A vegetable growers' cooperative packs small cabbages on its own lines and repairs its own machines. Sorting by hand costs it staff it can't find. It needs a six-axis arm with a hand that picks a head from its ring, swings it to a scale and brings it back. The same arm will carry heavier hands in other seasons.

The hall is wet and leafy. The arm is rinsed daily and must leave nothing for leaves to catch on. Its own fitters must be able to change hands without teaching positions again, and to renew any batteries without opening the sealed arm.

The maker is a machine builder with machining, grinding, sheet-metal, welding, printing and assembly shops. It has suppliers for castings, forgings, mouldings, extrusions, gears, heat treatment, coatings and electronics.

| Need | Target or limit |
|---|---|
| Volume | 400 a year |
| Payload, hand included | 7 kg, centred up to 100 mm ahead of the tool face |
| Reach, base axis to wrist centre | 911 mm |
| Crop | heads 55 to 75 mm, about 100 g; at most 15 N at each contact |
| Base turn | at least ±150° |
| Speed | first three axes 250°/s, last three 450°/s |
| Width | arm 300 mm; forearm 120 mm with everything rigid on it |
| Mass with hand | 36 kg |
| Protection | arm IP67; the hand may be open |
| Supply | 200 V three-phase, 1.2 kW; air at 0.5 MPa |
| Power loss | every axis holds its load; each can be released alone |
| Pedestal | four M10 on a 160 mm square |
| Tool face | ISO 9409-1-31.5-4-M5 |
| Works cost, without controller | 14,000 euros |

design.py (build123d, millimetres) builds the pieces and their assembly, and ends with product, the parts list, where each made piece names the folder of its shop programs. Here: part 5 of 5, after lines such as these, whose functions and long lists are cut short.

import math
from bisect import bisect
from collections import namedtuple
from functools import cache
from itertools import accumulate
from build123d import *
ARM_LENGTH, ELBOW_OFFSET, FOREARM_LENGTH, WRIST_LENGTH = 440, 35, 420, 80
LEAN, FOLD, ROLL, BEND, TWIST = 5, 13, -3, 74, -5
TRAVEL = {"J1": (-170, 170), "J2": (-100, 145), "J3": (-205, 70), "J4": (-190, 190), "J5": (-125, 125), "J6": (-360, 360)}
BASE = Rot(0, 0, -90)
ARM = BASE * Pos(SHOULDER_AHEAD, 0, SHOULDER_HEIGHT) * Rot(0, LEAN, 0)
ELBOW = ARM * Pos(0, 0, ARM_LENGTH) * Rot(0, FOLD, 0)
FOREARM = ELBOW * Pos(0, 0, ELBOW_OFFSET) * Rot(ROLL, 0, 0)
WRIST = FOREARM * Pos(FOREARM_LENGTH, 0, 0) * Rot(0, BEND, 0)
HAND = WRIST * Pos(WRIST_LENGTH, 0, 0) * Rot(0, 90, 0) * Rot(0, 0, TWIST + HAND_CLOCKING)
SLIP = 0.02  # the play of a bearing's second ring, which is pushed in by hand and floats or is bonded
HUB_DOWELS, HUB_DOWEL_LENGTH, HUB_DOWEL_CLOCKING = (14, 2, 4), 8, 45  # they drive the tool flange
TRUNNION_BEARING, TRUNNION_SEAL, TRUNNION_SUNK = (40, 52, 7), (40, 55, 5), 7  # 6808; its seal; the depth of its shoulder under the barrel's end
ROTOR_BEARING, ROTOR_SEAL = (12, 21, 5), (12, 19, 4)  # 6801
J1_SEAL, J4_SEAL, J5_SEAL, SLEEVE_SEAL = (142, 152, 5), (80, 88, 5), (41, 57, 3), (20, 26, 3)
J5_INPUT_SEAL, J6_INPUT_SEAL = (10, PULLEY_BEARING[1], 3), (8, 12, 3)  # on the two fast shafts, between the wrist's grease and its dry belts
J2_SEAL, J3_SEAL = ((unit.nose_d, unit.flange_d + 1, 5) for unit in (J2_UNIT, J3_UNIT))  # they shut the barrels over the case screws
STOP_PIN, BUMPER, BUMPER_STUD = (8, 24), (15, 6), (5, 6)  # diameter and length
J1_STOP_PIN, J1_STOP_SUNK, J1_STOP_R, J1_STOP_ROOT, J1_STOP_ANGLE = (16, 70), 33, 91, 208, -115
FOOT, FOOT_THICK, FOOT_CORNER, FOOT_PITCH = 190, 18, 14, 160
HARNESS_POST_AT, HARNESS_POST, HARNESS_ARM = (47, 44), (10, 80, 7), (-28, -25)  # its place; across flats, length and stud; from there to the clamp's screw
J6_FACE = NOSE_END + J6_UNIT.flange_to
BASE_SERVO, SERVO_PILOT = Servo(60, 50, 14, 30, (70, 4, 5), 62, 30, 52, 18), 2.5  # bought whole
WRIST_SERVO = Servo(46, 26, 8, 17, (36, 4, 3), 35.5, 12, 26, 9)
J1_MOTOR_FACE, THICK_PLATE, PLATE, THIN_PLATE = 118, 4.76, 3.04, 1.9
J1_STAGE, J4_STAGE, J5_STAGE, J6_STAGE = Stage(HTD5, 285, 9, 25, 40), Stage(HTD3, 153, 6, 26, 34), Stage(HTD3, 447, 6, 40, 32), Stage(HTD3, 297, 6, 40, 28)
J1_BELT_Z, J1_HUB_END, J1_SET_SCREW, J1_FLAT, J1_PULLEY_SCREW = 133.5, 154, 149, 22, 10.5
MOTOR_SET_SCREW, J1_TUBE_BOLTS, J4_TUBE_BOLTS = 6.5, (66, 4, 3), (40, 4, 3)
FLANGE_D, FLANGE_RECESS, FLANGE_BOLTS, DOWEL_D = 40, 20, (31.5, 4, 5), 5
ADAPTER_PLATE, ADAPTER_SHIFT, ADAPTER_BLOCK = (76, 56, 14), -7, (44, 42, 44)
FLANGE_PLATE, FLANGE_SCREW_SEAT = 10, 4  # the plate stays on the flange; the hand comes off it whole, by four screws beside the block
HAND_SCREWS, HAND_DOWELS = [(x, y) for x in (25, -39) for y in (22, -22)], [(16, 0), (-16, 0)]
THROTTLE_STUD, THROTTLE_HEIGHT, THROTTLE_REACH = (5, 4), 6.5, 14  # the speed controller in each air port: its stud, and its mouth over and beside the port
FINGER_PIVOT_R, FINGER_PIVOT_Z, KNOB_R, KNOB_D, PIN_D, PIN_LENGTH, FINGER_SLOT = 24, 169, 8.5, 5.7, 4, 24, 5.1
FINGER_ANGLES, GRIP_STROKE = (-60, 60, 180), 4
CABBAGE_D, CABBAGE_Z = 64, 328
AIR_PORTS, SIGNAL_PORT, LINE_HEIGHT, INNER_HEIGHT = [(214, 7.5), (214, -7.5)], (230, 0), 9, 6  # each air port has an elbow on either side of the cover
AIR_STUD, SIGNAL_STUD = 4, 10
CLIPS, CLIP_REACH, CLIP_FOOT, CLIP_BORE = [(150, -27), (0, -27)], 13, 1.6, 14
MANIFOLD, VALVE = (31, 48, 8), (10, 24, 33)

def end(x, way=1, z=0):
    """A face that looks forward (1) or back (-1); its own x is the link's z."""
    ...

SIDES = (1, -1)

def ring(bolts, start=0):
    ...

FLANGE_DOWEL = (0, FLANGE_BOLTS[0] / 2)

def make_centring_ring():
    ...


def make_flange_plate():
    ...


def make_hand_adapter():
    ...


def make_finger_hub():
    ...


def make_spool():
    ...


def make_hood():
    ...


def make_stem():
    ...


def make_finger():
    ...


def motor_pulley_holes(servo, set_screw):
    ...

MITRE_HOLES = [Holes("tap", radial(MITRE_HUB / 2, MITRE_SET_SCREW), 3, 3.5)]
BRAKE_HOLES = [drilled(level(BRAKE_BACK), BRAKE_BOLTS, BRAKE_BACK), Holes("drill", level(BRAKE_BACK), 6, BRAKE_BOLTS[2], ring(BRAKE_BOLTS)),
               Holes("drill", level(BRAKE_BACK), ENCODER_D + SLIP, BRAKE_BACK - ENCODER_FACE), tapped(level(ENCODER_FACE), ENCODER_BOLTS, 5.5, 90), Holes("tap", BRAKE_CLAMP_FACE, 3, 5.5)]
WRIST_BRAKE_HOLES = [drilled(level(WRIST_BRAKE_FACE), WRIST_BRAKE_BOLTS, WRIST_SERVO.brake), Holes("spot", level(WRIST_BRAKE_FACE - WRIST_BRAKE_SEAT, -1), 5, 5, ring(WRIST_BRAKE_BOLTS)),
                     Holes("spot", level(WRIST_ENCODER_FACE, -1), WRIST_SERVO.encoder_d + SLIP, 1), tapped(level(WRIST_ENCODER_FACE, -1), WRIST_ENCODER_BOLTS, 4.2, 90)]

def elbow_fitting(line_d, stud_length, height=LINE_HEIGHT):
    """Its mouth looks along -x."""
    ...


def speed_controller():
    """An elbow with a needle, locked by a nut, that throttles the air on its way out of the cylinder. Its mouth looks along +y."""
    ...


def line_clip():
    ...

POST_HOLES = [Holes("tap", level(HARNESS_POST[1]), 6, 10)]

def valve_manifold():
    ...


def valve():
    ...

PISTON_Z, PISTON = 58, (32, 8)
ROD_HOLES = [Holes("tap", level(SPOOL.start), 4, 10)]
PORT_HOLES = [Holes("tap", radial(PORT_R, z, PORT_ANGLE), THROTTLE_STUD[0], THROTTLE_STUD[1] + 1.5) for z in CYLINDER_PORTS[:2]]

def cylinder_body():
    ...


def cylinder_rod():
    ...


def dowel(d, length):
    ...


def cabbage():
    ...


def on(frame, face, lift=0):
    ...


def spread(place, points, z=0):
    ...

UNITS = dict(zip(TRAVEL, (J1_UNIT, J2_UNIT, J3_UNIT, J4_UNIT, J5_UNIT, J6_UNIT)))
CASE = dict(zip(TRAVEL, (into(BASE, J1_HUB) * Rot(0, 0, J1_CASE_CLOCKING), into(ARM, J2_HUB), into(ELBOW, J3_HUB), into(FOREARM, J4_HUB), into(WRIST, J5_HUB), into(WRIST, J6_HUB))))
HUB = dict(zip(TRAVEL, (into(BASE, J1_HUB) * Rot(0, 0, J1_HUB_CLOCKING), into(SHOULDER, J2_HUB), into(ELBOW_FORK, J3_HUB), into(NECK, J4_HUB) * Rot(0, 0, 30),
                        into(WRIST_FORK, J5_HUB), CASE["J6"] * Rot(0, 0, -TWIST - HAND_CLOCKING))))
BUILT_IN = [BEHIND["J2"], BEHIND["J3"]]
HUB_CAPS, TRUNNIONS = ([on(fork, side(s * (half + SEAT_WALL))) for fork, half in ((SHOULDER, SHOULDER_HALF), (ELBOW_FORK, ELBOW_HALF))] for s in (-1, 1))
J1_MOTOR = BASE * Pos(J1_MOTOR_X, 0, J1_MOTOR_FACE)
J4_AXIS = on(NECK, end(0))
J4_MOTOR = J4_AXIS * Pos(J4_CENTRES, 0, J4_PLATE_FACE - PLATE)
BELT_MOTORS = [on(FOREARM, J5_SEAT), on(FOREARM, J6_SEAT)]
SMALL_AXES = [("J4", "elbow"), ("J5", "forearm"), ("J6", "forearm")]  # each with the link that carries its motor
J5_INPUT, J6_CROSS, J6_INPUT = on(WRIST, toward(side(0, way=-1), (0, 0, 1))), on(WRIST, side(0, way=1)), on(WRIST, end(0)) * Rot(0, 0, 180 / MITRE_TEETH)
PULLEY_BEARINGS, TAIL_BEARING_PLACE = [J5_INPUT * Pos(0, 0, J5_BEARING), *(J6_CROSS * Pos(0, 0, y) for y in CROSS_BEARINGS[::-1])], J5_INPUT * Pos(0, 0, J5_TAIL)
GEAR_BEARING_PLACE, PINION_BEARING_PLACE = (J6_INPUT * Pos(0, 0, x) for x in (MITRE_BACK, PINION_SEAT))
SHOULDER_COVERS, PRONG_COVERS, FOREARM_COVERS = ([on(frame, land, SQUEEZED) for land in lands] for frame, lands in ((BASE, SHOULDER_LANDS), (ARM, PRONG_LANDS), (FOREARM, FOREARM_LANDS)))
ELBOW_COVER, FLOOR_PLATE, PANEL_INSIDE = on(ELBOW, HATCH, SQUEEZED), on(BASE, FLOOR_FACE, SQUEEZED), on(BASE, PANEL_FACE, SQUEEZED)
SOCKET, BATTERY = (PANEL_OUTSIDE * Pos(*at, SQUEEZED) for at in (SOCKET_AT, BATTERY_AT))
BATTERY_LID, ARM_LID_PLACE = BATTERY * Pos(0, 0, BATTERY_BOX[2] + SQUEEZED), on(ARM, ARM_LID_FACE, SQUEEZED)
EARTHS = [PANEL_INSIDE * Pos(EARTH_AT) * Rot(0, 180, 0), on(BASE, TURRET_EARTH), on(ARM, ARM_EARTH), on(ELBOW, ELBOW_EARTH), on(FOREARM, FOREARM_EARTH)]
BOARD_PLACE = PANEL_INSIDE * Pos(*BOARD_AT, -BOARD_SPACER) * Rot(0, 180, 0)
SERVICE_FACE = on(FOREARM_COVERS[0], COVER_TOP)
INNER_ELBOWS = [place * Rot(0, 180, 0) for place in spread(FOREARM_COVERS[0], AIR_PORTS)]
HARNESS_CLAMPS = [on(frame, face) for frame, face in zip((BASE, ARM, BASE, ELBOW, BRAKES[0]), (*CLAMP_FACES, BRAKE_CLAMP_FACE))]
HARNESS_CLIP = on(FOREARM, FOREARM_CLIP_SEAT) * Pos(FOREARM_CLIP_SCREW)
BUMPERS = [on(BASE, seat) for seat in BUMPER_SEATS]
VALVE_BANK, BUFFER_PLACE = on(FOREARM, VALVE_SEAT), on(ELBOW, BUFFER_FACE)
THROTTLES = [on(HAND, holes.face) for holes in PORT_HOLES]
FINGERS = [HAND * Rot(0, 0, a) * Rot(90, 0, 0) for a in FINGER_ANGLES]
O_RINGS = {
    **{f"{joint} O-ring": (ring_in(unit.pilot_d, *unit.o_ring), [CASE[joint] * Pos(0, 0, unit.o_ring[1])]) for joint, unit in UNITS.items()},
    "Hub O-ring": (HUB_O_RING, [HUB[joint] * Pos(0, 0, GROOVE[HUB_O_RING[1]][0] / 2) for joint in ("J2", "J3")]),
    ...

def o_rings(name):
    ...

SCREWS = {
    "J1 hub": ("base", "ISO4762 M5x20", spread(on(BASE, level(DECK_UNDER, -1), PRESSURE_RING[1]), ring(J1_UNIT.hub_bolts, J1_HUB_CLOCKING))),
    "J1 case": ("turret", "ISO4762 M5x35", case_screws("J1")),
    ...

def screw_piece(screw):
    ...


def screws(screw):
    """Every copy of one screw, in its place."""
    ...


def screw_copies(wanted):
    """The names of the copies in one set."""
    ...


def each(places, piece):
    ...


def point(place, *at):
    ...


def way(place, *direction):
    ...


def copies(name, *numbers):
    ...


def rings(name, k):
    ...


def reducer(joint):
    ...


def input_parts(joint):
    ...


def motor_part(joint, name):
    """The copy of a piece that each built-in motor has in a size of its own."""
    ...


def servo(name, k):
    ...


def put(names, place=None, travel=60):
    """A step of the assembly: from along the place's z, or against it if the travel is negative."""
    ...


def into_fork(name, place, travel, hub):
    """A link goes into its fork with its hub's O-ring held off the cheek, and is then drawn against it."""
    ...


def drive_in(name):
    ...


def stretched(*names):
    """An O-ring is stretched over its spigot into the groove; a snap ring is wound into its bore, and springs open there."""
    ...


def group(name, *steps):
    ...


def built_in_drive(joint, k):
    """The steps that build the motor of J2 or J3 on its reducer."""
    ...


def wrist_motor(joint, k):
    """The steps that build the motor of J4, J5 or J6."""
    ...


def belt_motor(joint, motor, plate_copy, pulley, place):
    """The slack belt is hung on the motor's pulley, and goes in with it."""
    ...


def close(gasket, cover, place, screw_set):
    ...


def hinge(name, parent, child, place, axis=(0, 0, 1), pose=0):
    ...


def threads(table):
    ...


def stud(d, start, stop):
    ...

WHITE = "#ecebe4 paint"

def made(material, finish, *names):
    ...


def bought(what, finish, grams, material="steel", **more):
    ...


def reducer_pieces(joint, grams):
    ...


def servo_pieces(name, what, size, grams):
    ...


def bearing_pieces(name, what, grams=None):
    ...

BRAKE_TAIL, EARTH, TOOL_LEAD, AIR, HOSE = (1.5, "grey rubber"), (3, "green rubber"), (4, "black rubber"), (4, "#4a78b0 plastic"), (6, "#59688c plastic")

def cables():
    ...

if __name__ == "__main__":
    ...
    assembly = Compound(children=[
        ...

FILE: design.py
        *o_rings("J3 O-ring"),  # J3 O-ring
        *o_rings("J4 O-ring"),  # J4 O-ring
        *o_rings("J5 O-ring"),  # J5 O-ring
        *o_rings("J6 O-ring"),  # J6 O-ring
        *o_rings("Hub O-ring"),  # Hub O-ring
        *o_rings("Motor O-ring"),  # Motor O-ring
        *o_rings("J2 motor O-ring"),  # J2 motor O-ring
        *o_rings("J5 hub O-ring"),  # J5 hub O-ring
        *o_rings("Trunnion O-ring"),  # Trunnion O-ring
        *o_rings("Sleeve O-ring"),  # Sleeve O-ring

        VALVE_BANK * valve_manifold(),  # Valve manifold-1
        *each([VALVE_BANK * Pos(k * VALVE[0], 0) for k in (-1, 0, 1)], valve()),  # Solenoid valve
        *each(spread(SERVICE_FACE, AIR_PORTS), elbow_fitting(HOSE[0], AIR_STUD)),  # Air elbow
        *each(INNER_ELBOWS, elbow_fitting(AIR[0], AIR_STUD, INNER_HEIGHT)),  # Inner air elbow
        SERVICE_FACE * Pos(SIGNAL_PORT) * elbow_fitting(TOOL_LEAD[0], SIGNAL_STUD),  # Tool connector-1
        SERVICE_FACE * make_hood(),  # Hood-1
        *each([*spread(SERVICE_FACE, CLIPS), HARNESS_CLIP], line_clip()),  # Line clip

        HAND * make_centring_ring(),  # Centring ring-1
        *each(spread(HAND, [FLANGE_DOWEL], -5) + spread(HAND, HAND_DOWELS, FLANGE_PLATE - 5), dowel(DOWEL_D, 10)),  # Flange dowel
        HAND * make_flange_plate(),  # Flange plate-1
        HAND * make_hand_adapter(),  # Hand adapter-1
        HAND * make_stem(),  # Stem-1
        HAND * cylinder_body(),  # Air cylinder-1
        HAND * cylinder_rod(),  # Piston rod-1
        *each(THROTTLES, speed_controller()),  # Speed controller
        HAND * make_finger_hub(),  # Finger hub-1
        HAND * make_spool(),  # Spool-1
        *each([finger * Pos(0, 0, -THICK_PLATE / 2) for finger in FINGERS], make_finger()),  # Finger
        *each([finger * Pos(FINGER_PIVOT_R, FINGER_PIVOT_Z, -PIN_LENGTH / 2) for finger in FINGERS], dowel(PIN_D, PIN_LENGTH)),  # Finger pin
        HAND * Pos(0, 0, CABBAGE_Z) * cabbage(),  # Cabbage-1

        *screws("ISO4762 M2x10"),  # Cap screw M2x10
        *screws("ISO4762 M2.5x6"),  # Cap screw M2.5x6
        *screws("ISO4762 M2.5x10"),  # Cap screw M2.5x10
        *screws("ISO4762 M2.5x12"),  # Cap screw M2.5x12
        *screws("ISO4762 M2.5x20"),  # Cap screw M2.5x20
        *screws("ISO4762 M3x6"),  # Cap screw M3x6
        *screws("ISO4762 M3x8"),  # Cap screw M3x8
        *screws("ISO4762 M3x10"),  # Cap screw M3x10
        *screws("ISO4762 M3x12"),  # Cap screw M3x12
        *screws("ISO4762 M3x14"),  # Cap screw M3x14
        *screws("ISO4762 M3x25"),  # Cap screw M3x25
        *screws("ISO4762 M3x50"),  # Cap screw M3x50
        *screws("ISO4762 M4x6"),  # Cap screw M4x6
        *screws("ISO4762 M4x8"),  # Cap screw M4x8
        *screws("ISO4762 M4x10"),  # Cap screw M4x10
        *screws("ISO4762 M4x12"),  # Cap screw M4x12
        *screws("ISO4762 M4x16"),  # Cap screw M4x16
        *screws("ISO4762 M4x20"),  # Cap screw M4x20
        *screws("ISO4762 M4x65"),  # Cap screw M4x65
        *screws("ISO4762 M5x10"),  # Cap screw M5x10
        *screws("ISO4762 M5x12"),  # Cap screw M5x12
        *screws("ISO4762 M5x16"),  # Cap screw M5x16
        *screws("ISO4762 M5x20"),  # Cap screw M5x20
        *screws("ISO4762 M5x35"),  # Cap screw M5x35
        *screws("ISO4762 M6x12"),  # Cap screw M6x12
        *screws("ISO4762 M6x25"),  # Cap screw M6x25
        *screws("ISO4762 M6x45"),  # Cap screw M6x45
        *screws("ISO7380 M3x6"),  # Button screw M3x6
        *screws("ISO7380 M3x8"),  # Button screw M3x8
        *screws("ISO7380 M3x12"),  # Button screw M3x12
        *screws("ISO7380 M4x6"),  # Button screw M4x6
        *screws("ISO7380 M4x8"),  # Button screw M4x8
        *screws("ISO7380 M4x10"),  # Button screw M4x10
        *screws("ISO7380 M4x20"),  # Button screw M4x20
        *screws("ISO7380 M6x8"),  # Button screw M6x8
        *screws("ISO4026 M3x3"),  # Set screw M3x3
        *screws("ISO4026 M3x5"),  # Set screw M3x5
        *screws("ISO4026 M3x6"),  # Set screw M3x6
        *screws("ISO4026 M4x4"),  # Set screw M4x4
        *screws("ISO4026 M4x5"),  # Set screw M4x5
        *screws("ISO4026 M4x10"),  # Set screw M4x10
        *screws("ISO4026 M4x20"),  # Set screw M4x20
    ])

    J2_FRAMELESS = "frameless AC servo motor 85 x 44, 200 V 800 W, 2.6 N m, 7.8 N m peak"
    FRAMELESS = "frameless AC servo motor 70 x 28, 200 V 450 W, 1.4 N m, 4.2 N m peak"
    BRAKE = "enclosed spring-applied brake with steel counter plate, 24 V 10 W, 3.2 N m"
    ENCODER = "absolute encoder kit 36 mm, 5 V, to 105 degrees Celsius, battery-backed turn count"
    WRIST_FRAMELESS = "frameless AC servo motor 42 x 24, 200 V 130 W, 0.42 N m, 1.2 N m peak"
    WRIST_BRAKE = "thin spring-applied brake 45 x 12 with steel counter plate, 24 V 5 W, 0.45 N m"
    WRIST_ENCODER = "absolute encoder kit 26 mm, 5 V, to 105 degrees Celsius, battery-backed turn count"
    VALVES = "valve bank with three 5/2 double-solenoid valves 24 V 0.4 W"
    CYLINDER = "double-acting air cylinder, bore 32, stroke 5, long rod, with reed switch"
    bodies = {
        "base": ["Base-1"],
        "turret": ["Turret-1", *copies("Shoulder cover", 1, 2), *copies("Shoulder gasket", 1, 2), *reducer("J1")[1:4], "J1 input bearing-2", "J1 guide tube-1",
                   *copies("Bumper", 1, 2, 3, 4), "Harness clamp-1", "Earth terminal-2", "J1 O-ring-1", "J1 stop pin-1"],
        "upper arm": ["Upper arm-1", *copies("Prong cover", 1, 2), *copies("Prong gasket", 1, 2), "Arm lid-1", "Arm gasket-1", "Stop pin-1",
                      "Harness guide-1", "Harness clamp-4", "Earth terminal-3"],
        "elbow": ["Elbow housing-1", "Elbow cover-1", "Elbow gasket-1", "Buffer-1", *copies("Buffer spacer", 1, 2), "Buffer clamp-1", "J4 circular spline-1", *input_parts("J4")[:2],
                  "J4 pressure ring-1", "J4 lip seal-1", "J4 motor plate-1", "J4 belt-1", "Harness clamp-3", "Earth terminal-4"],
        "forearm": ["Forearm-1", "Forearm cover-1", "Service cover-1", *copies("Forearm gasket", 1, 2), *reducer("J4")[1:4], "J4 input bearing-2", "J4 O-ring-1", "J4 guide tube-1",
                    "Bell mouth-1", "Harness grommet-1", "Earth terminal-5", *copies("Wrist motor plate", 1, 2), "J5 belt-1", "J6 belt-1",
                    "J5 circular spline-1", "J5 hub O-ring-1", "Pulley bearing outer ring-1", "Sleeve bearing outer ring-1", "Sleeve seal-1", "J5 shaft seal-1",
                    "Valve manifold-1", *copies("Solenoid valve", 1, 2, 3), *copies("Air elbow", 1, 2), *copies("Inner air elbow", 1, 2), "Tool connector-1", "Hood-1", *copies("Line clip", 1, 2, 3)],
        "wrist": ["Wrist housing-1", *reducer("J5")[1:4], "J5 lip seal-1", "Tail bearing outer ring-1", "Bearing sleeve-1", "Sleeve O-ring-1", "Sleeve bearing inner ring-1",
                  *copies("Pulley bearing outer ring", 2, 3), "Gear bearing outer ring-1", "Pinion bearing outer ring-1", "J6 circular spline-1", *reducer("J6")[2:4],
                  "Bearing retainer-1", "J5 O-ring-1", "J6 O-ring-1", "J6 shaft seal-1"],
        "hand": ["Tool flange-1", "J6 flexspline-1", "Centring ring-1", *copies("Flange dowel", 1, 2, 3), "Flange plate-1", "Hand adapter-1", "Stem-1", "Air cylinder-1", "Finger hub-1",
                 *copies("Speed controller", 1, 2), *copies("Hub dowel", 1, 2), *copies("Finger pin", 1, 2, 3), "Cabbage-1"],
        "rod": ["Piston rod-1", "Spool-1"],
        **{f"finger {k}": [f"Finger-{k}"] for k in (1, 2, 3)},
        "J1 input": ["J1 wave generator-1", "J1 pulley-1"],
        "J1 motor": ["J1 servo rotor-1", "J1 motor pulley-1"],
        "J4 input": ["J4 wave generator-1", "J4 pulley-1"],
        "J4 motor": ["Wrist servo rotor-1", "J4 motor pulley-1"],
        "J5 input": ["J5 pulley-1", "J5 wave generator-1", "Pulley bearing inner ring-1", "Tail bearing inner ring-1", "J5 cam washer-1"],
        "J5 motor": ["Wrist servo rotor-2", "Wrist motor pulley-1"],
        "J6 input": ["Pinion shaft-1", "J6 wave generator-1", "J6 cam washer-1", "Mitre gear-2", "Gear bearing inner ring-1", "Pinion bearing inner ring-1"],
        "J6 cross shaft": ["Wrist pulley-1", "Mitre gear-1", "Bearing spacer-1", *copies("Pulley bearing inner ring", 2, 3)],
        "J6 motor": ["Wrist servo rotor-3", "Wrist motor pulley-2"],
    }
    # Each ball bearing is pressed by one ring only; the other floats, is shut in or clamped, or is bonded with retaining compound
    joins = [
        *([f"{joint} lip seal-1", f"{casting}-1", "press"] for joint, casting in zip(TRAVEL, ("Base", "Upper arm", "Elbow housing", "Elbow housing", "Wrist housing"))),
        ["Sleeve seal-1", "Forearm-1", "press"], ["Sleeve bearing inner ring-1", "Bearing sleeve-1", "press"], ["Sleeve bearing outer ring-1", "Forearm-1", "glue"],
        ["Pulley bearing outer ring-1", "Forearm-1", "press"], ["Tail bearing outer ring-1", "J5 flexspline-1", "press"],
        ["Gear bearing inner ring-1", "Pinion shaft-1", "press"], ["Pinion bearing inner ring-1", "Pinion shaft-1", "press"],
        ["J5 shaft seal-1", "Forearm-1", "press"], ["J6 shaft seal-1", "Bearing sleeve-1", "press"],
        ["J1 stop pin-1", "Turret-1", "press"], ["Stop pin-1", "Upper arm-1", "press"], ["Bell mouth-1", "J4 guide tube-1", "press"], ["Harness grommet-1", "Line clip-3", "press"],
        *([pin, "Flange plate-1", "press"] for pin in copies("Flange dowel", 1, 2, 3)),
        *([pin, "Tool flange-1", "press"] for pin in copies("Hub dowel", 1, 2)),
        *([pin, "Finger hub-1", "press"] for pin in copies("Finger pin", 1, 2, 3)),
        *([nut, "Connector panel-1", "press"] for nut in copies("Lid nut", 1, 2, 3, 4)),
    ]
    for k, (joint, fork, link, casting) in enumerate((("J2", "turret", "upper arm", "Upper arm-1"), ("J3", "upper arm", "elbow", "Elbow housing-1")), 1):
        housing, shaft, stator, rotor = (motor_part(joint, name) for name in ("Motor housing", "Rotor shaft", "Frameless stator", "Frameless rotor"))
        bodies[fork] += [f"{joint} flexspline-1", *(f"{name}-{k}" for name in ("Hub cap", "Hub O-ring", "Trunnion", "Trunnion O-ring", "Trunnion liner", "Trunnion bearing inner ring"))]
        bodies[link] += [f"{joint} circular spline-1", f"{joint} O-ring-1", f"{joint} lip seal-1", *reducer(joint)[2:4], *copies("Rotor bearing outer ring", 2 * k - 1, 2 * k),
                         housing, stator, motor_part(joint, "Motor O-ring"), motor_part(joint, "End shield"),
                         *(f"{name}-{k}" for name in ("Rotor seal", "Preload washer", "Brake", "Encoder", "Trunnion bearing outer ring", "Snap ring", "Trunnion seal"))]
        bodies[f"{joint} motor"] = [shaft, rotor, *(f"{name}-{k}" for name in ("Brake disc", "Encoder disc", "Cam washer")),
                                    f"{joint} wave generator-1", *copies("Rotor bearing inner ring", 2 * k - 1, 2 * k)]
        joins += [[stator, housing, "press"], [rotor, shaft, "press"], [f"Encoder disc-{k}", shaft, "glue"], [f"Rotor seal-{k}", housing, "press"],
                  *([inner, shaft, "press"] for inner in copies("Rotor bearing inner ring", 2 * k - 1, 2 * k)), [f"Rotor bearing outer ring-{2 * k - 1}", housing, "glue"],
                  [f"Trunnion seal-{k}", casting, "press"], [f"Trunnion bearing outer ring-{k}", casting, "press"], [f"Trunnion liner-{k}", f"Trunnion-{k}", "press"],
                  [f"Pulley bearing inner ring-{k + 1}", "Wrist pulley-1", "press"], [f"Pulley bearing outer ring-{k + 1}", "Bearing sleeve-1", "glue"]]
    for k, (joint, link) in enumerate(SMALL_AXES, 1):
        housing, shaft, (front, front_outer), (rear, rear_outer) = f"Wrist motor housing-{k}", f"Wrist rotor shaft-{k}", rings("Drive end bearing", k), rings("Brake end bearing", k)
        bodies[link] += [housing, front_outer, rear_outer,
                         *(f"Wrist {name}-{k}" for name in ("end shield", "servo stator", "preload washer", "servo brake", "servo encoder"))]
        bodies[f"{joint} motor"] += [shaft, front, rear, f"Wrist brake disc-{k}", f"Wrist encoder disc-{k}"]
        joins += [[f"Wrist servo stator-{k}", housing, "press"], [f"Wrist servo rotor-{k}", shaft, "press"], [front, shaft, "press"], [rear, shaft, "press"],
                  [front_outer, housing, "glue"], [f"Wrist encoder disc-{k}", shaft, "glue"]]
    for name, (carrier, _, _) in SCREWS.items():
        bodies[carrier] += screw_copies(name)

    product = {
        "name": "Six-axis clean-room arm with cabbage hand",
        "yearly": 400,
        "pieces": {
            **made("aluminium A356", "#8b8a88 paint", "Base"),
            **made("aluminium A356", WHITE, "Turret", "Upper arm", "Elbow housing", "Forearm", "Wrist housing",
                   "Shoulder cover", "Prong cover", "Elbow cover", "Forearm cover", "Service cover"),
            **made("aluminium 6061-T6", "aluminium", "Motor housing", "End shield", "J2 motor housing", "J2 end shield", "Motor post", "J1 pulley", "J4 pulley", "Bearing retainer",
                   "Wrist motor housing", "Wrist end shield"),
            **made("aluminium 6061-T6", "anodised aluminium", "Finger hub"),
            **made("aluminium 6061-T6", "black anodised", "Flange plate", "Hand adapter"),
            **made("aluminium 5052-H32", "aluminium", "Floor plate", "Connector panel", "Battery lid", "Buffer clamp", "J1 motor plate", "J4 motor plate", "Wrist motor plate", "Harness arm"),
            **made("aluminium 5052-H32", WHITE, "Arm lid"),
            **made("stainless steel 420", "stainless steel", "Trunnion", "Bearing sleeve"),
            **made("alloy steel 42CrMo4", "steel", "Rotor shaft", "J2 rotor shaft", "Wrist rotor shaft", "J5 pulley", "Wrist pulley", "Pinion shaft"),
            **made("steel C45", "blackened steel", "Hub cap", "J1 pressure ring", "J4 pressure ring"),
            **made("stainless steel 303", "stainless steel", "Tool flange", "Centring ring", "Lid nut"),
            **made("stainless steel 304", "stainless steel", "Stem", "Finger"),
            **made("stainless steel 304", "#7a4c22 paint", "Hood"),
            **made("phosphor bronze", "bronze", "Spool"),
            **made("acetal (POM)", "white plastic", "J1 guide tube", "J4 guide tube", "Bell mouth", "Trunnion liner"),
            **made("rubber NBR", "#b9b8b2 rubber", "Shoulder gasket", "Prong gasket", "Forearm gasket", "Elbow gasket", "Floor gasket", "Panel gasket",
                   "Arm gasket", "Socket gasket", "Battery gasket"),
            **made("rubber NBR", "black rubber", "Buffer"),
            **made("FR4", "green plastic", "Backup board"),
            **{name: piece for joint, grams in zip(TRAVEL, (3100, 2400, 1200, 700, 190, 240)) for name, piece in reducer_pieces(joint, grams).items()},
            **servo_pieces("J1 servo", "AC servo motor 60 square, 200 V 400 W, 1.3 N m, with 24 V brake and absolute encoder", BASE_SERVO, 1500),
            "Wrist servo stator": bought(WRIST_FRAMELESS, "copper", 125), "Wrist servo rotor": bought(WRIST_FRAMELESS, "steel", 47),
            "Wrist servo brake": bought(WRIST_BRAKE, "blackened steel", 105, threads=threads(WRIST_BRAKE_HOLES)), "Wrist brake disc": bought(WRIST_BRAKE, "steel", 8),
            "Wrist servo encoder": bought(WRIST_ENCODER, "red plastic", 7, "PBT-GF30"), "Wrist encoder disc": bought(WRIST_ENCODER, "aluminium", 2, "aluminium"),
            "Wrist preload washer": bought("wave spring washer 12 x 14.8 for a 15 mm bearing, 1.2 high when free", "steel", 0.1, "spring steel"),
            **bearing_pieces("Drive end bearing", "ball bearing 698-ZZ 8 x 19 x 6, greased for life", 7),
            **bearing_pieces("Brake end bearing", "ball bearing 696-ZZ 6 x 15 x 5, greased for life", 4),
            "J2 frameless stator": bought(J2_FRAMELESS, "copper", 900), "J2 frameless rotor": bought(J2_FRAMELESS, "steel", 470),
            "Frameless stator": bought(FRAMELESS, "copper", 410), "Frameless rotor": bought(FRAMELESS, "steel", 145),
            "Preload washer": bought("wave spring washer 17 x 20.8 for a 21 mm bearing, 1.5 high when free", "steel", 0.2, "spring steel"),
            "Bumper": bought("screw-in bumper 15 x 6, 90 Shore A, with M5 stud", "#dedcd2 rubber", 3, "rubber NBR", threads=stud(BUMPER_STUD[0], 0, -BUMPER_STUD[1])),
            "Stop pin": {"bought": "ISO2338 {}x{}".format(*STOP_PIN), "finish": "stainless steel"},
            "J1 stop pin": {"bought": "ISO2338 {}x{}".format(*J1_STOP_PIN), "finish": "stainless steel", "material": "stainless steel 304"},
            "Brake": bought(BRAKE, "blackened steel", 260, threads=threads(BRAKE_HOLES)), "Brake disc": bought(BRAKE, "steel", 20),
            "Encoder": bought(ENCODER, "red plastic", 15, "PBT-GF30"), "Encoder disc": bought(ENCODER, "aluminium", 6, "aluminium"),
            **bearing_pieces("Rotor bearing", "BEARING 6801"), **bearing_pieces("Pulley bearing", "BEARING 696"), **bearing_pieces("Pinion bearing", "BEARING 626"),
            **bearing_pieces("Trunnion bearing", "ball bearing 6808-2RS C3 40 x 52 x 7", 33), **bearing_pieces("Sleeve bearing", "ball bearing 6704-2RS 20 x 27 x 4", 6),
            **bearing_pieces("Gear bearing", "open ball bearing 618/8 8 x 16 x 4", 3), "Snap ring": bought("snap ring SB 52 for bores, flat wire 2.3 x 1.5", "blackened steel", 4.2, "spring steel"),
            **bearing_pieces("Tail bearing", "open ball bearing 618/5 5 x 11 x 3", 1.2), "Bearing spacer": bought("ground spacer 6.1 x 8.5 x 2", "steel", 0.4),
            **{name: bought("NBR shaft seal {} x {} x {}".format(*seal), "black rubber", grams, "rubber NBR") for name, seal, grams in (
                ("J1 lip seal", J1_SEAL, 30), ("J2 lip seal", J2_SEAL, 35), ("J3 lip seal", J3_SEAL, 22), ("J4 lip seal", J4_SEAL, 9), ("J5 lip seal", J5_SEAL, 5),
                ("Sleeve seal", SLEEVE_SEAL, 1), ("Trunnion seal", TRUNNION_SEAL, 12), ("Rotor seal", ROTOR_SEAL, 2))},
            **{f"{joint} shaft seal": bought("FKM shaft seal {} x {} x {}".format(*seal), "#5a3a2a rubber", 0.5, "rubber FKM") for joint, seal in (("J5", J5_INPUT_SEAL), ("J6", J6_INPUT_SEAL))},
            **{name: {"bought": "ORING {:g}x{:g}".format(*size), "material": "rubber NBR"} for name, (size, _) in O_RINGS.items()},
            **{f"{joint} belt": bought(f"toothed belt HTD {stage.length}-{stage.kind[0]}M-{stage.width}", "black rubber", grams, "rubber CR")
               for joint, stage, grams in (("J1", J1_STAGE, 10), ("J4", J4_STAGE, 2), ("J5", J5_STAGE, 6), ("J6", J6_STAGE, 4))},
            **{f"{name} motor pulley": bought(f"flanged pulley HTD {stage.motor_teeth}-{stage.kind[0]}M-{stage.width}, bore {size.shaft_d}", "aluminium", grams, "aluminium",
                                              threads=threads(motor_pulley_holes(size, screw)))
               for name, stage, size, screw, grams in (("J1", J1_STAGE, BASE_SERVO, J1_PULLEY_SCREW, 50), ("J4", J4_STAGE, WRIST_SERVO, MOTOR_SET_SCREW, 13),
                                                       ("Wrist", J5_STAGE, WRIST_SERVO, MOTOR_SET_SCREW, 28))},
            "Mitre gear": bought("hardened mitre bevel gear, module 0.7, 20 teeth, bore 6", "blackened steel", 7, threads=threads(MITRE_HOLES)),
            "Cam washer": bought("washer 4.3 x 11.5 x 1", "steel", 0.7), "J5 cam washer": bought("washer 2.7 x 6.8 x 0.8", "steel", 0.2),
            "J6 cam washer": bought("washer 2.7 x 8 x 0.8", "steel", 0.3),
            "Harness clamp": bought("screw-on nylon harness saddle with cable tie", "white plastic", 2, "PA6"),
            "Harness guide": bought("screw-on nylon wire saddle with a smooth latching loop 28 x 17", "white plastic", 2, "PA6"),
            "Harness grommet": bought("slit rubber cable grommet for a 14 mm bore", "black rubber", 1, "rubber NBR"),
            "Harness post": bought("hexagon spacer M6 x 80, male and female", "aluminium", 19, "aluminium", threads=stud(6, 0, -HARNESS_POST[2]) + threads(POST_HOLES)),
            "Buffer spacer": bought("stainless spacer 4.2 x 6 x 12", "stainless steel", 1.4, "stainless steel"),
            "Main socket": bought("rectangular panel connector, 56 poles and earth, 250 V 13 A, IP67", "grey paint", 140, "aluminium"),
            "Earth terminal": bought("ring terminal M4, protective earth", "brass", 0.4, "brass"),
            "Air inlet": bought("push-in bulkhead air union M10", "chrome", 15, "brass", threads=stud(10, 0, -THICK_PLATE - 4)),
            "Air outlet": bought("push-in exhaust union M10 with non-return flap, opens at 5 kPa", "chrome", 15, "brass", threads=stud(10, 0, -THICK_PLATE - 4)),
            "Battery holder": bought("panel battery holder for 4 AA cells, 6 V, with sprung contacts", "black plastic", 35, "ABS"),
            "Cell": {"bought": "CELL AA"},
            "Board spacer": bought("nylon spacer 3.2 x 6 x 6", "white plastic", 0.2, "PA6"),
            "Valve manifold": bought(VALVES, "aluminium", 30, "aluminium"), "Solenoid valve": bought(VALVES, "grey plastic", 20, "PBT-GF30"),
            "Air elbow": bought("swivel push-in air elbow M6 for 6 mm tube", "chrome", 8, "brass", threads=stud(6, 0, -AIR_STUD)),
            "Inner air elbow": bought("swivel push-in air elbow M6 for 4 mm tube", "chrome", 6, "brass", threads=stud(6, 0, -AIR_STUD)),
            "Tool connector": bought("angled feed-through tool connector M6 with a plug-in tail, 24 V, six inputs", "black plastic", 6, "brass", threads=stud(6, 0, -SIGNAL_STUD)),
            "Line clip": bought("stainless P-clip 14 mm", "stainless steel", 6, "stainless steel"),
            "Air cylinder": bought(CYLINDER, "#3f86b4 paint", 150, "aluminium", threads=stud(10, ADAPTER_BLOCK[2], ADAPTER_BLOCK[2] - 12) + threads(PORT_HOLES)),
            "Speed controller": bought("meter-out speed controller M5, swivel elbow for 6 mm tube, needle with lock nut, 0 to 100 l/min", "chrome", 8, "brass",
                                       threads=stud(THROTTLE_STUD[0], 0, -THROTTLE_STUD[1])),
            "Piston rod": bought(CYLINDER, "chrome", 100, "stainless steel", threads=threads(ROD_HOLES)),
            "Flange dowel": {"bought": f"ISO2338 {DOWEL_D}x10"}, "Finger pin": {"bought": f"ISO2338 {PIN_D}x{PIN_LENGTH}"},
            "Hub dowel": {"bought": f"ISO2338 {HUB_DOWELS[2]}x{HUB_DOWEL_LENGTH}"},
            "Cabbage": bought("small cabbage", "#9cc63b plastic", 90, "cabbage", prop=True),
            **{screw_piece(screw): {"bought": screw, "finish": "nickel steel"} for _, screw, _ in SCREWS.values()},
        },
        "bodies": bodies,
        "joins": joins,
        # The hub dowels' holes lie true to the flange's recess; the reducer's drawing asks the same of its slots
        "tolerances": {"Tool flange": {"features": [{"at": [x, y, J6_FACE - WRIST_LENGTH + 2], "position": SLIP} for x, y in ring(HUB_DOWELS, HUB_DOWEL_CLOCKING)]}},
        "joints": [
            hinge("J1", "base", "turret", CASE["J1"]),
            hinge("J2", "turret", "upper arm", ARM, (0, 1, 0), LEAN),
            hinge("J3", "upper arm", "elbow", ELBOW, (0, 1, 0), FOLD),
            hinge("J4", "elbow", "forearm", CASE["J4"], pose=ROLL),
            hinge("J5", "forearm", "wrist", WRIST, (0, 1, 0), BEND),
            hinge("J6", "wrist", "hand", CASE["J6"], (0, 0, -1), TWIST),
            hinge("J1 input", "base", "J1 input", CASE["J1"]),
            hinge("J1 motor", "base", "J1 motor", J1_MOTOR),
            hinge("J2 motor", "upper arm", "J2 motor", BUILT_IN[0]),
            hinge("J3 motor", "elbow", "J3 motor", BUILT_IN[1]),
            hinge("J4 input", "elbow", "J4 input", CASE["J4"]),
            hinge("J4 motor", "elbow", "J4 motor", J4_MOTOR),
            hinge("J5 input", "forearm", "J5 input", PULLEY_BEARINGS[0]),
            hinge("J5 motor", "forearm", "J5 motor", BELT_MOTORS[0]),
            hinge("J6 input", "wrist", "J6 input", PINION_BEARING_PLACE),
            hinge("J6 cross shaft", "wrist", "J6 cross shaft", PULLEY_BEARINGS[1]),
            hinge("J6 motor", "forearm", "J6 motor", BELT_MOTORS[1]),
            {"name": "grip", "type": "slide", "on": "hand", "moves": "rod", "at": point(HAND, 0, 0, PISTON_Z), "axis": way(HAND, 0, 0, 1), "range": [0, GRIP_STROKE]},
            *(hinge(f"finger {k}", "hand", f"finger {k}", finger * Pos(FINGER_PIVOT_R, FINGER_PIVOT_Z)) for k, finger in enumerate(FINGERS, 1)),
        ],
        "loops": [{"between": ["rod", f"finger {k}"], "type": "slot", "at": point(finger, KNOB_R, FINGER_PIVOT_Z), "axis": way(finger, 0, 0, 1), "along": way(finger, 1, 0, 0)}
                  for k, finger in enumerate(FINGERS, 1)],
        # With no cabbage between the fingers, the piston closes them by 1 more and stops on the cylinder's floor
        "stops": [{"joint": "grip", "at": GRIP_STROKE, "between": ["Piston rod-1", "Air cylinder-1"]}, {"joint": "grip", "at": 0, "between": ["Finger-1", "Cabbage-1"]}],
        "couples": [
            *({"follows": shaft, "drive": joint, "ratio": sign * UNITS[joint].ratio, "between": [f"{joint} wave generator-1", f"{joint} flexspline-1"], "unit": True}
              for joint, shaft, sign in (("J1", "J1 input", -1), ("J2", "J2 motor", 1), ("J3", "J3 motor", 1), ("J4", "J4 input", -1), ("J5", "J5 input", 1), ("J6", "J6 input", -1))),
            {"follows": "J1 motor", "drive": "J1 input", "between": ["J1 motor pulley-1", "J1 pulley-1"], "belt": "J1 belt-1"},
            {"follows": "J4 motor", "drive": "J4 input", "between": ["J4 motor pulley-1", "J4 pulley-1"], "belt": "J4 belt-1"},
            {"follows": "J5 motor", "drive": "J5 input", "between": ["Wrist motor pulley-1", "J5 pulley-1"], "belt": "J5 belt-1"},
            {"follows": "J6 cross shaft", "drive": "J6 input", "ratio": -1, "between": ["Mitre gear-1", "Mitre gear-2"]},
            # The cross shaft lies on J5's axis, so the J6 motor also makes up for each turn of J5; the couple leaves that share out
            {"follows": "J6 motor", "drive": "J6 cross shaft", "between": ["Wrist motor pulley-2", "Wrist pulley-1"], "belt": "J6 belt-1"},
        ],

        # Peak: the amplifier's limit, at or under the reducer's. The cylinder pulls 345 N at 0.5 MPa: 11 N at each fingertip.
        "drives": [
            *({"joint": joint, "by": [f"{motor} stator-{k}", f"{motor} rotor-{k}"], "rated": rated, "peak": peak, "speed": speed, "brake": True} | ({"with": "J5"} if joint == "J6" else {})
              for joint, motor, k, rated, peak, speed in (
                  ("J1", "J1 servo", 1, 78, 178, 370), ("J2", "J2 frameless", 1, 166, 350, 310), ("J3", "Frameless", 1, 87, 137, 410),
                  ("J4", "Wrist servo", 1, 16.6, 34, 550), ("J5", "Wrist servo", 2, 16.6, 30, 545), ("J6", "Wrist servo", 3, 9.4, 18, 1000))),
            {"joint": "grip", "by": ["Air cylinder-1", "Piston rod-1"], "rated": 310, "peak": 345, "speed": 40},
        ],
        "tools": [{"on": "Tool flange-1", "at": HAND.position, "payload_kg": 7}],
        "carries": [{"on": ["Tool flange-1"], "newtons": 69}],
        # Supply rails, all from the controller's cabinet, which holds their breakers and fuses, through the main socket:
        #   200 V three-phase from the six-axis amplifier: J1 2.8 A (9 A peak), J2 4.5 A (10 A peak) and J3 2.8 A (5 A peak), each by a lead of 4 x 0.75 mm2;
        #   J4 to J6 1 A (3 A peak), each by a lead of 6 x 0.2 mm2.
        #   24 V from six brake outputs, one for each axis, 0.5 A at most each and 2 A in their common return: J1 to J3 by brake leads of 2 x 0.25 mm2,
        #   J4 to J6 by two cores of their power leads. The stop button opens the amplifier's contactors and the feed of all six outputs, so the brakes close.
        #   For rescue and service the controller, or a hand-held release unit plugged into the main socket, opens one brake while the other five hold.
        #   5 V, 1 A in all, and the serial line of each encoder: its encoder lead. The same lead carries 6 V, 0.3 mA, from the four cells by way of the backup board's fuse and diode.
        #   24 V, 0.5 A from the I/O board: the valve lead to the three valves; the tool lead to the tool connector and on to the cylinder's reed switch.
        #   Earth: 1.5 mm2 from the socket to a screw of its own in panel, turret, upper arm, elbow and forearm. Wrist and hand carry 24 V only.
        #   The socket's poles: 18 phases, 12 serial, 7 for the valves, 8 for the tool, 6 brakes and their return, and 4 for the encoders' supplies, 56 in all, and its earth.
        # Air: 0.5 MPa from the inlet to the valve bank, and from the third valve to the cylinder; the two spare valves' ports are plugged.
        # The speed controllers are set to let out 11.5 l/min on closing and 10 on opening: the piston runs at 40 mm/s, and the fingertips at 0.4 m/s.
        # The valves blow off into the forearm, and the air leaves along the harness by the outlet in the panel.
        "cables": cables(),
        "order": [
            *built_in_drive("J2", 1),
            *built_in_drive("J3", 2),
            *(step for k, (joint, _) in enumerate(SMALL_AXES, 1) for step in wrist_motor(joint, k)),

            group("J6 pinion", put("Pinion shaft-1"), put(rings("Gear bearing", 1), J6_INPUT, -20), put("Mitre gear-2", J6_INPUT, -20), drive_in("pinion gear"), put(rings("Pinion bearing", 1), J6_INPUT),
                  put("Bearing retainer-1", J6_INPUT), put("J6 wave generator-1", J6_INPUT), put("J6 cam washer-1", J6_INPUT), drive_in("J6 cam")),
            group("J6 reducer", put(reducer("J6")[:4]), stretched("J6 O-ring-1")),
            group("J5 reducer", put(reducer("J5")), stretched("J5 O-ring-1")),
            group("tool flange", put("Tool flange-1"), put(copies("Hub dowel", 1, 2), HAND, -20)),  # pressed from behind, down to an anvil in the tool's recess
            group("wrist", put("Wrist housing-1"), put("@J5 reducer", J5_INPUT), drive_in("J5 case"),
                  put(rings("Tail bearing", 1), J6_CROSS),  # the housing lies on a ring anvil, and the sleeve's seat guides the ram
                  put("@J6 pinion", J6_INPUT), put("@J6 reducer", J6_INPUT), drive_in("J6 case"), put("@tool flange", HAND), drive_in("flange"),
                  put("J5 lip seal-1", J5_INPUT), put("J5 hub O-ring-1", J5_INPUT, 10)),
            group("J6 cross shaft", put("Bearing sleeve-1"), put(rings("Sleeve bearing", 1), J6_CROSS), put(rings("Pulley bearing", 2), J6_CROSS, -30),
                  put("Bearing spacer-1", J6_CROSS, -30), put(rings("Pulley bearing", 3), J6_CROSS, -30),
                  put("J6 shaft seal-1", J6_CROSS), put("Wrist pulley-1", J6_CROSS), put("Mitre gear-1", J6_CROSS, -20), drive_in("cross gear"), stretched("Sleeve O-ring-1")),
            *(belt_motor(joint, f"@{joint} servo", f"Wrist motor plate-{k}", f"Wrist motor pulley-{k}", BELT_MOTORS[k - 1]) for k, joint in ((1, "J5"), (2, "J6"))),
            group("valve bank", put("Valve manifold-1"), *(put(name, VALVE_BANK, -20) for name in copies("Solenoid valve", 1, 2, 3))),
            group("J4 reducer", put(reducer("J4") + input_parts("J4")), put("J4 pulley-1", J4_AXIS, -30), drive_in("J4 pulley"), put("J4 guide tube-1", J4_AXIS), drive_in("J4 tube"),
                  put("Bell mouth-1", J4_AXIS, -20), stretched("J4 O-ring-1")),
            group("forearm", put("Forearm-1"), drive_in("forearm plugs"), put("@J4 reducer", J4_AXIS, -60), drive_in("J4 case"),
                  put("Sleeve seal-1", J6_CROSS), into_fork("@wrist", J4_AXIS, 90, HUB["J5"]), put(rings("Pulley bearing", 1), J5_INPUT), drive_in("J5 hub"),
                  put("J5 shaft seal-1", J5_INPUT), put("J5 pulley-1", J5_INPUT), put("J5 cam washer-1", J6_CROSS), drive_in("J5 cam"),  # through the sleeve's bore
                  put("@J6 cross shaft", J6_CROSS), drive_in("sleeve"), drive_in("grease"),
                  put("@J5 motor", J5_INPUT, 90), drive_in("J5 plate"), put("@J6 motor", J6_CROSS, 90), drive_in("J6 plate"),
                  put("@valve bank", VALVE_BANK), drive_in("valves")),

            belt_motor("J4", "@J4 servo", "J4 motor plate-1", "J4 motor pulley-1", J4_AXIS),
            group("elbow", put("Elbow housing-1"), drive_in("elbow plugs"), drive_in("flank plug"),
                  put("Buffer-1", J4_AXIS), put(copies("Buffer spacer", 1, 2), J4_AXIS), put("Buffer clamp-1", J4_AXIS), drive_in("buffer"),
                  put(rings("Trunnion bearing", 2), HUB_CAPS[1], 140), stretched("Snap ring-2"), put("Trunnion seal-2", TRUNNIONS[1]), put("J4 lip seal-1", J4_AXIS),
                  put("@forearm", J4_AXIS), put("J4 pressure ring-1", J4_AXIS, -150), drive_in("J4 hub"), put("@J4 motor", J4_AXIS, -140), drive_in("J4 plate"),
                  put("@J3 drive", HUB_CAPS[1], 120), drive_in("J3 case"), put("J3 lip seal-1", HUB_CAPS[1])),
            group("upper arm", put("Upper arm-1"), put(rings("Trunnion bearing", 1), HUB_CAPS[0], 190), stretched("Snap ring-1"), put("Trunnion seal-1", TRUNNIONS[0]), put("Stop pin-1", TRUNNIONS[0]),
                  put("@J2 drive", HUB_CAPS[0], 140), drive_in("J2 case"), put("J2 lip seal-1", HUB_CAPS[0])),
            *(group(f"trunnion {k}", put(f"Trunnion-{k}"), put(f"Trunnion liner-{k}", TRUNNIONS[0]), stretched(f"Trunnion O-ring-{k}")) for k in (1, 2)),
            group("J1 reducer", put(reducer("J1") + input_parts("J1")), put("J1 pulley-1", BASE, -40), drive_in("J1 pulley"),
                  put("J1 guide tube-1", BASE, 100), drive_in("J1 tube"), stretched("J1 O-ring-1")),
            group("turret", put("Turret-1"), put("J1 stop pin-1", BASE, -60), put("@J1 reducer", BASE, -50), drive_in("J1 case"), *(put(f"Bumper-{k}", place, 10) for k, place in enumerate(BUMPERS, 1))),
            belt_motor("J1", servo("J1 servo", 1), "J1 motor plate-1", "J1 motor pulley-1", BASE),
            group("panel", put("Connector panel-1"), put(copies("Lid nut", 1, 2, 3, 4), BOARD_PLACE), *close("Socket gasket-1", "Main socket-1", SOCKET, "socket"), put(["Air inlet-1", "Air outlet-1"], PANEL_INSIDE),
                  put("Earth terminal-1", BOARD_PLACE), drive_in("base earth"), put(copies("Board spacer", 1, 2, 3, 4), BOARD_PLACE), put("Backup board-1", BOARD_PLACE), drive_in("board"),
                  put("Battery gasket-1", BATTERY), put("Battery holder-1", BATTERY), drive_in("holder"),
                  *(put(f"Cell-{k}", BATTERY) for k in (1, 2, 3, 4)), *close("Battery gasket-2", "Battery lid-1", BATTERY, "battery")),

            put("Base-1"), drive_in("vents"), put("J1 lip seal-1", BASE),
            put("@turret", BASE, 80), put("J1 pressure ring-1", BASE, -180), drive_in("J1 hub"),
            put(copies("Motor post", 1, 2), BASE, -180), put("@J1 motor", BASE, -170), drive_in("J1 plate"),
            into_fork("@upper arm", ARM, 170, HUB["J2"]), put("Hub cap-1", HUB_CAPS[0]), drive_in("J2 hub"), put("@trunnion 1", TRUNNIONS[0]), drive_in("J2 trunnion"),
            into_fork("@elbow", ARM, 150, HUB["J3"]), put("Hub cap-2", HUB_CAPS[1]), drive_in("J3 hub"), put("@trunnion 2", TRUNNIONS[1]), drive_in("J3 trunnion"),
            # The harness is drawn in and plugged here, and the slit grommet closed round it
            put(["Harness clamp-1", "Harness guide-1"], TRUNNIONS[0]), drive_in("J2 clamp"), drive_in("J3 clamp"), put("Harness clamp-3", HARNESS_CLAMPS[3]), drive_in("elbow clamp"),
            group("harness clip", put("Line clip-3"), put("Harness grommet-1", J4_AXIS, 20)),
            {"put": ["@harness clip"], "path": [way(FOREARM, 0, 1, 0) * 4, way(FOREARM, 0, 0, 1) * 16, way(FOREARM, 0, 1, 0) * 50]}, drive_in("forearm clip"),
            *(step for k, link in enumerate(("turret", "upper arm", "elbow", "forearm"), 2) for step in (put(f"Earth terminal-{k}", EARTHS[k - 1]), drive_in(f"{link} earth"))),
            put("Harness post-1", BASE, -180), put("Harness arm-1", BASE, -90), drive_in("harness arm"), put("Harness clamp-2", BASE, -90), drive_in("J1 clamp"),
            *close("Panel gasket-1", "@panel", PANEL_INSIDE, "panel"), *close("Floor gasket-1", "Floor plate-1", FLOOR_PLATE, "floor"),
            *close("Elbow gasket-1", "Elbow cover-1", ELBOW_COVER, "elbow cover"), *close("Arm gasket-1", "Arm lid-1", ARM_LID_PLACE, "arm lid"),
            # The service cover gets its fittings on the bench, and tubes and lead are plugged into them before it is closed
            group("service cover", put("Service cover-1"), put(copies("Inner air elbow", 1, 2), INNER_ELBOWS[0]), put("Tool connector-1", SERVICE_FACE), put(copies("Air elbow", 1, 2), SERVICE_FACE)),
            *(step for k, cover in ((1, "@service cover"), (2, "Forearm cover-1")) for step in (
                *close(f"Shoulder gasket-{k}", f"Shoulder cover-{k}", SHOULDER_COVERS[k - 1], f"shoulder cover {k}"),
                *close(f"Prong gasket-{k}", f"Prong cover-{k}", PRONG_COVERS[k - 1], f"prong cover {k}"),
                *close(f"Forearm gasket-{k}", cover, FOREARM_COVERS[k - 1], f"forearm cover {k}"))),
            put(["Hood-1", *copies("Line clip", 1, 2)], SERVICE_FACE), drive_in("hood"), drive_in("clips"),

            group("hand", put("Hand adapter-1"),
                  put(["Air cylinder-1", "Piston rod-1"], HAND),  # screwed in, and shimmed so that its ports face the hoses
                  put("Finger hub-1", HAND), put("Stem-1", on(HAND, end(0, -1))), drive_in("stem 1"), drive_in("stem 2"), put("Spool-1", HAND), drive_in("spool"),
                  put("Cabbage-1", HAND),
                  *(step for k, finger in enumerate(FINGERS, 1) for step in (put(f"Finger-{k}", on(finger, end(0))), put(f"Finger pin-{k}", finger, -40)))),
            group("flange plate", put("Flange plate-1"), put(["Flange dowel-1", "Centring ring-1"], HAND, -20), put(copies("Flange dowel", 2, 3), HAND, 20)),
            put("@flange plate", HAND), drive_in("flange plate"), put("@hand", HAND, 20),
            *({"put": screw_copies("adapter")[k:k + 2], "path": [way(HAND, 0, 0, 1) * 15, way(HAND, s, 0, 0) * 40]} for k, s in zip((0, 2), SIDES)),
            put(copies("Speed controller", 1, 2), THROTTLES[0], 20),  # last, with the hoses: they stand over one of the adapter's screws
        ],
        "show": [
            {"move": {"J2": -10, "J3": -15, "J5": 25}, "seconds": 0.8},
            {"move": {"J1": 50, "J2": -20, "J3": -10, "J4": 45, "J5": -20, "J6": 35}, "seconds": 1},
            {"move": {"J1": 95, "J2": -8, "J3": 14, "J4": 0, "J5": -6, "J6": 60}, "seconds": 1},
            {"move": {"J1": 40, "J2": -5, "J3": -25, "J4": -35, "J5": 15, "J6": -45}, "seconds": 1.2},
            {"move": {"J1": 0, "J2": 0, "J3": 0, "J4": 0, "J5": 0, "J6": 0}, "seconds": 1.2},
            {"move": {"grip": GRIP_STROKE}, "seconds": 0.4},
            {"move": {"grip": 0}, "seconds": 0.4},
        ],
        "stands": False,
        "mounted": ["Base-1"],
        "spec": {"grams": 28200, "volts": 200, "watts": 1200, "ip": 67, "mates": [["Tool flange-1", "PCD 31.5"], ["Base-1", f"holes {FOOT_PITCH}"]],
                 "loads": [{"on": "Tool flange-1", "newtons": 210, "way": [0, 0, -1], "at": HAND.position}],  # the payload, speeded up at 2 g
                 "flows": [{"of": "air", "bar": 5, "in": point(elbow, -11, 0, INNER_HEIGHT), "out": point(SERVICE_FACE, x - 11, y, LINE_HEIGHT), "bore": 2.5}
                           for elbow, (x, y) in zip(INNER_ELBOWS, AIR_PORTS)]},  # through the service cover; the rest of the air's way is tubes and bought units
    }
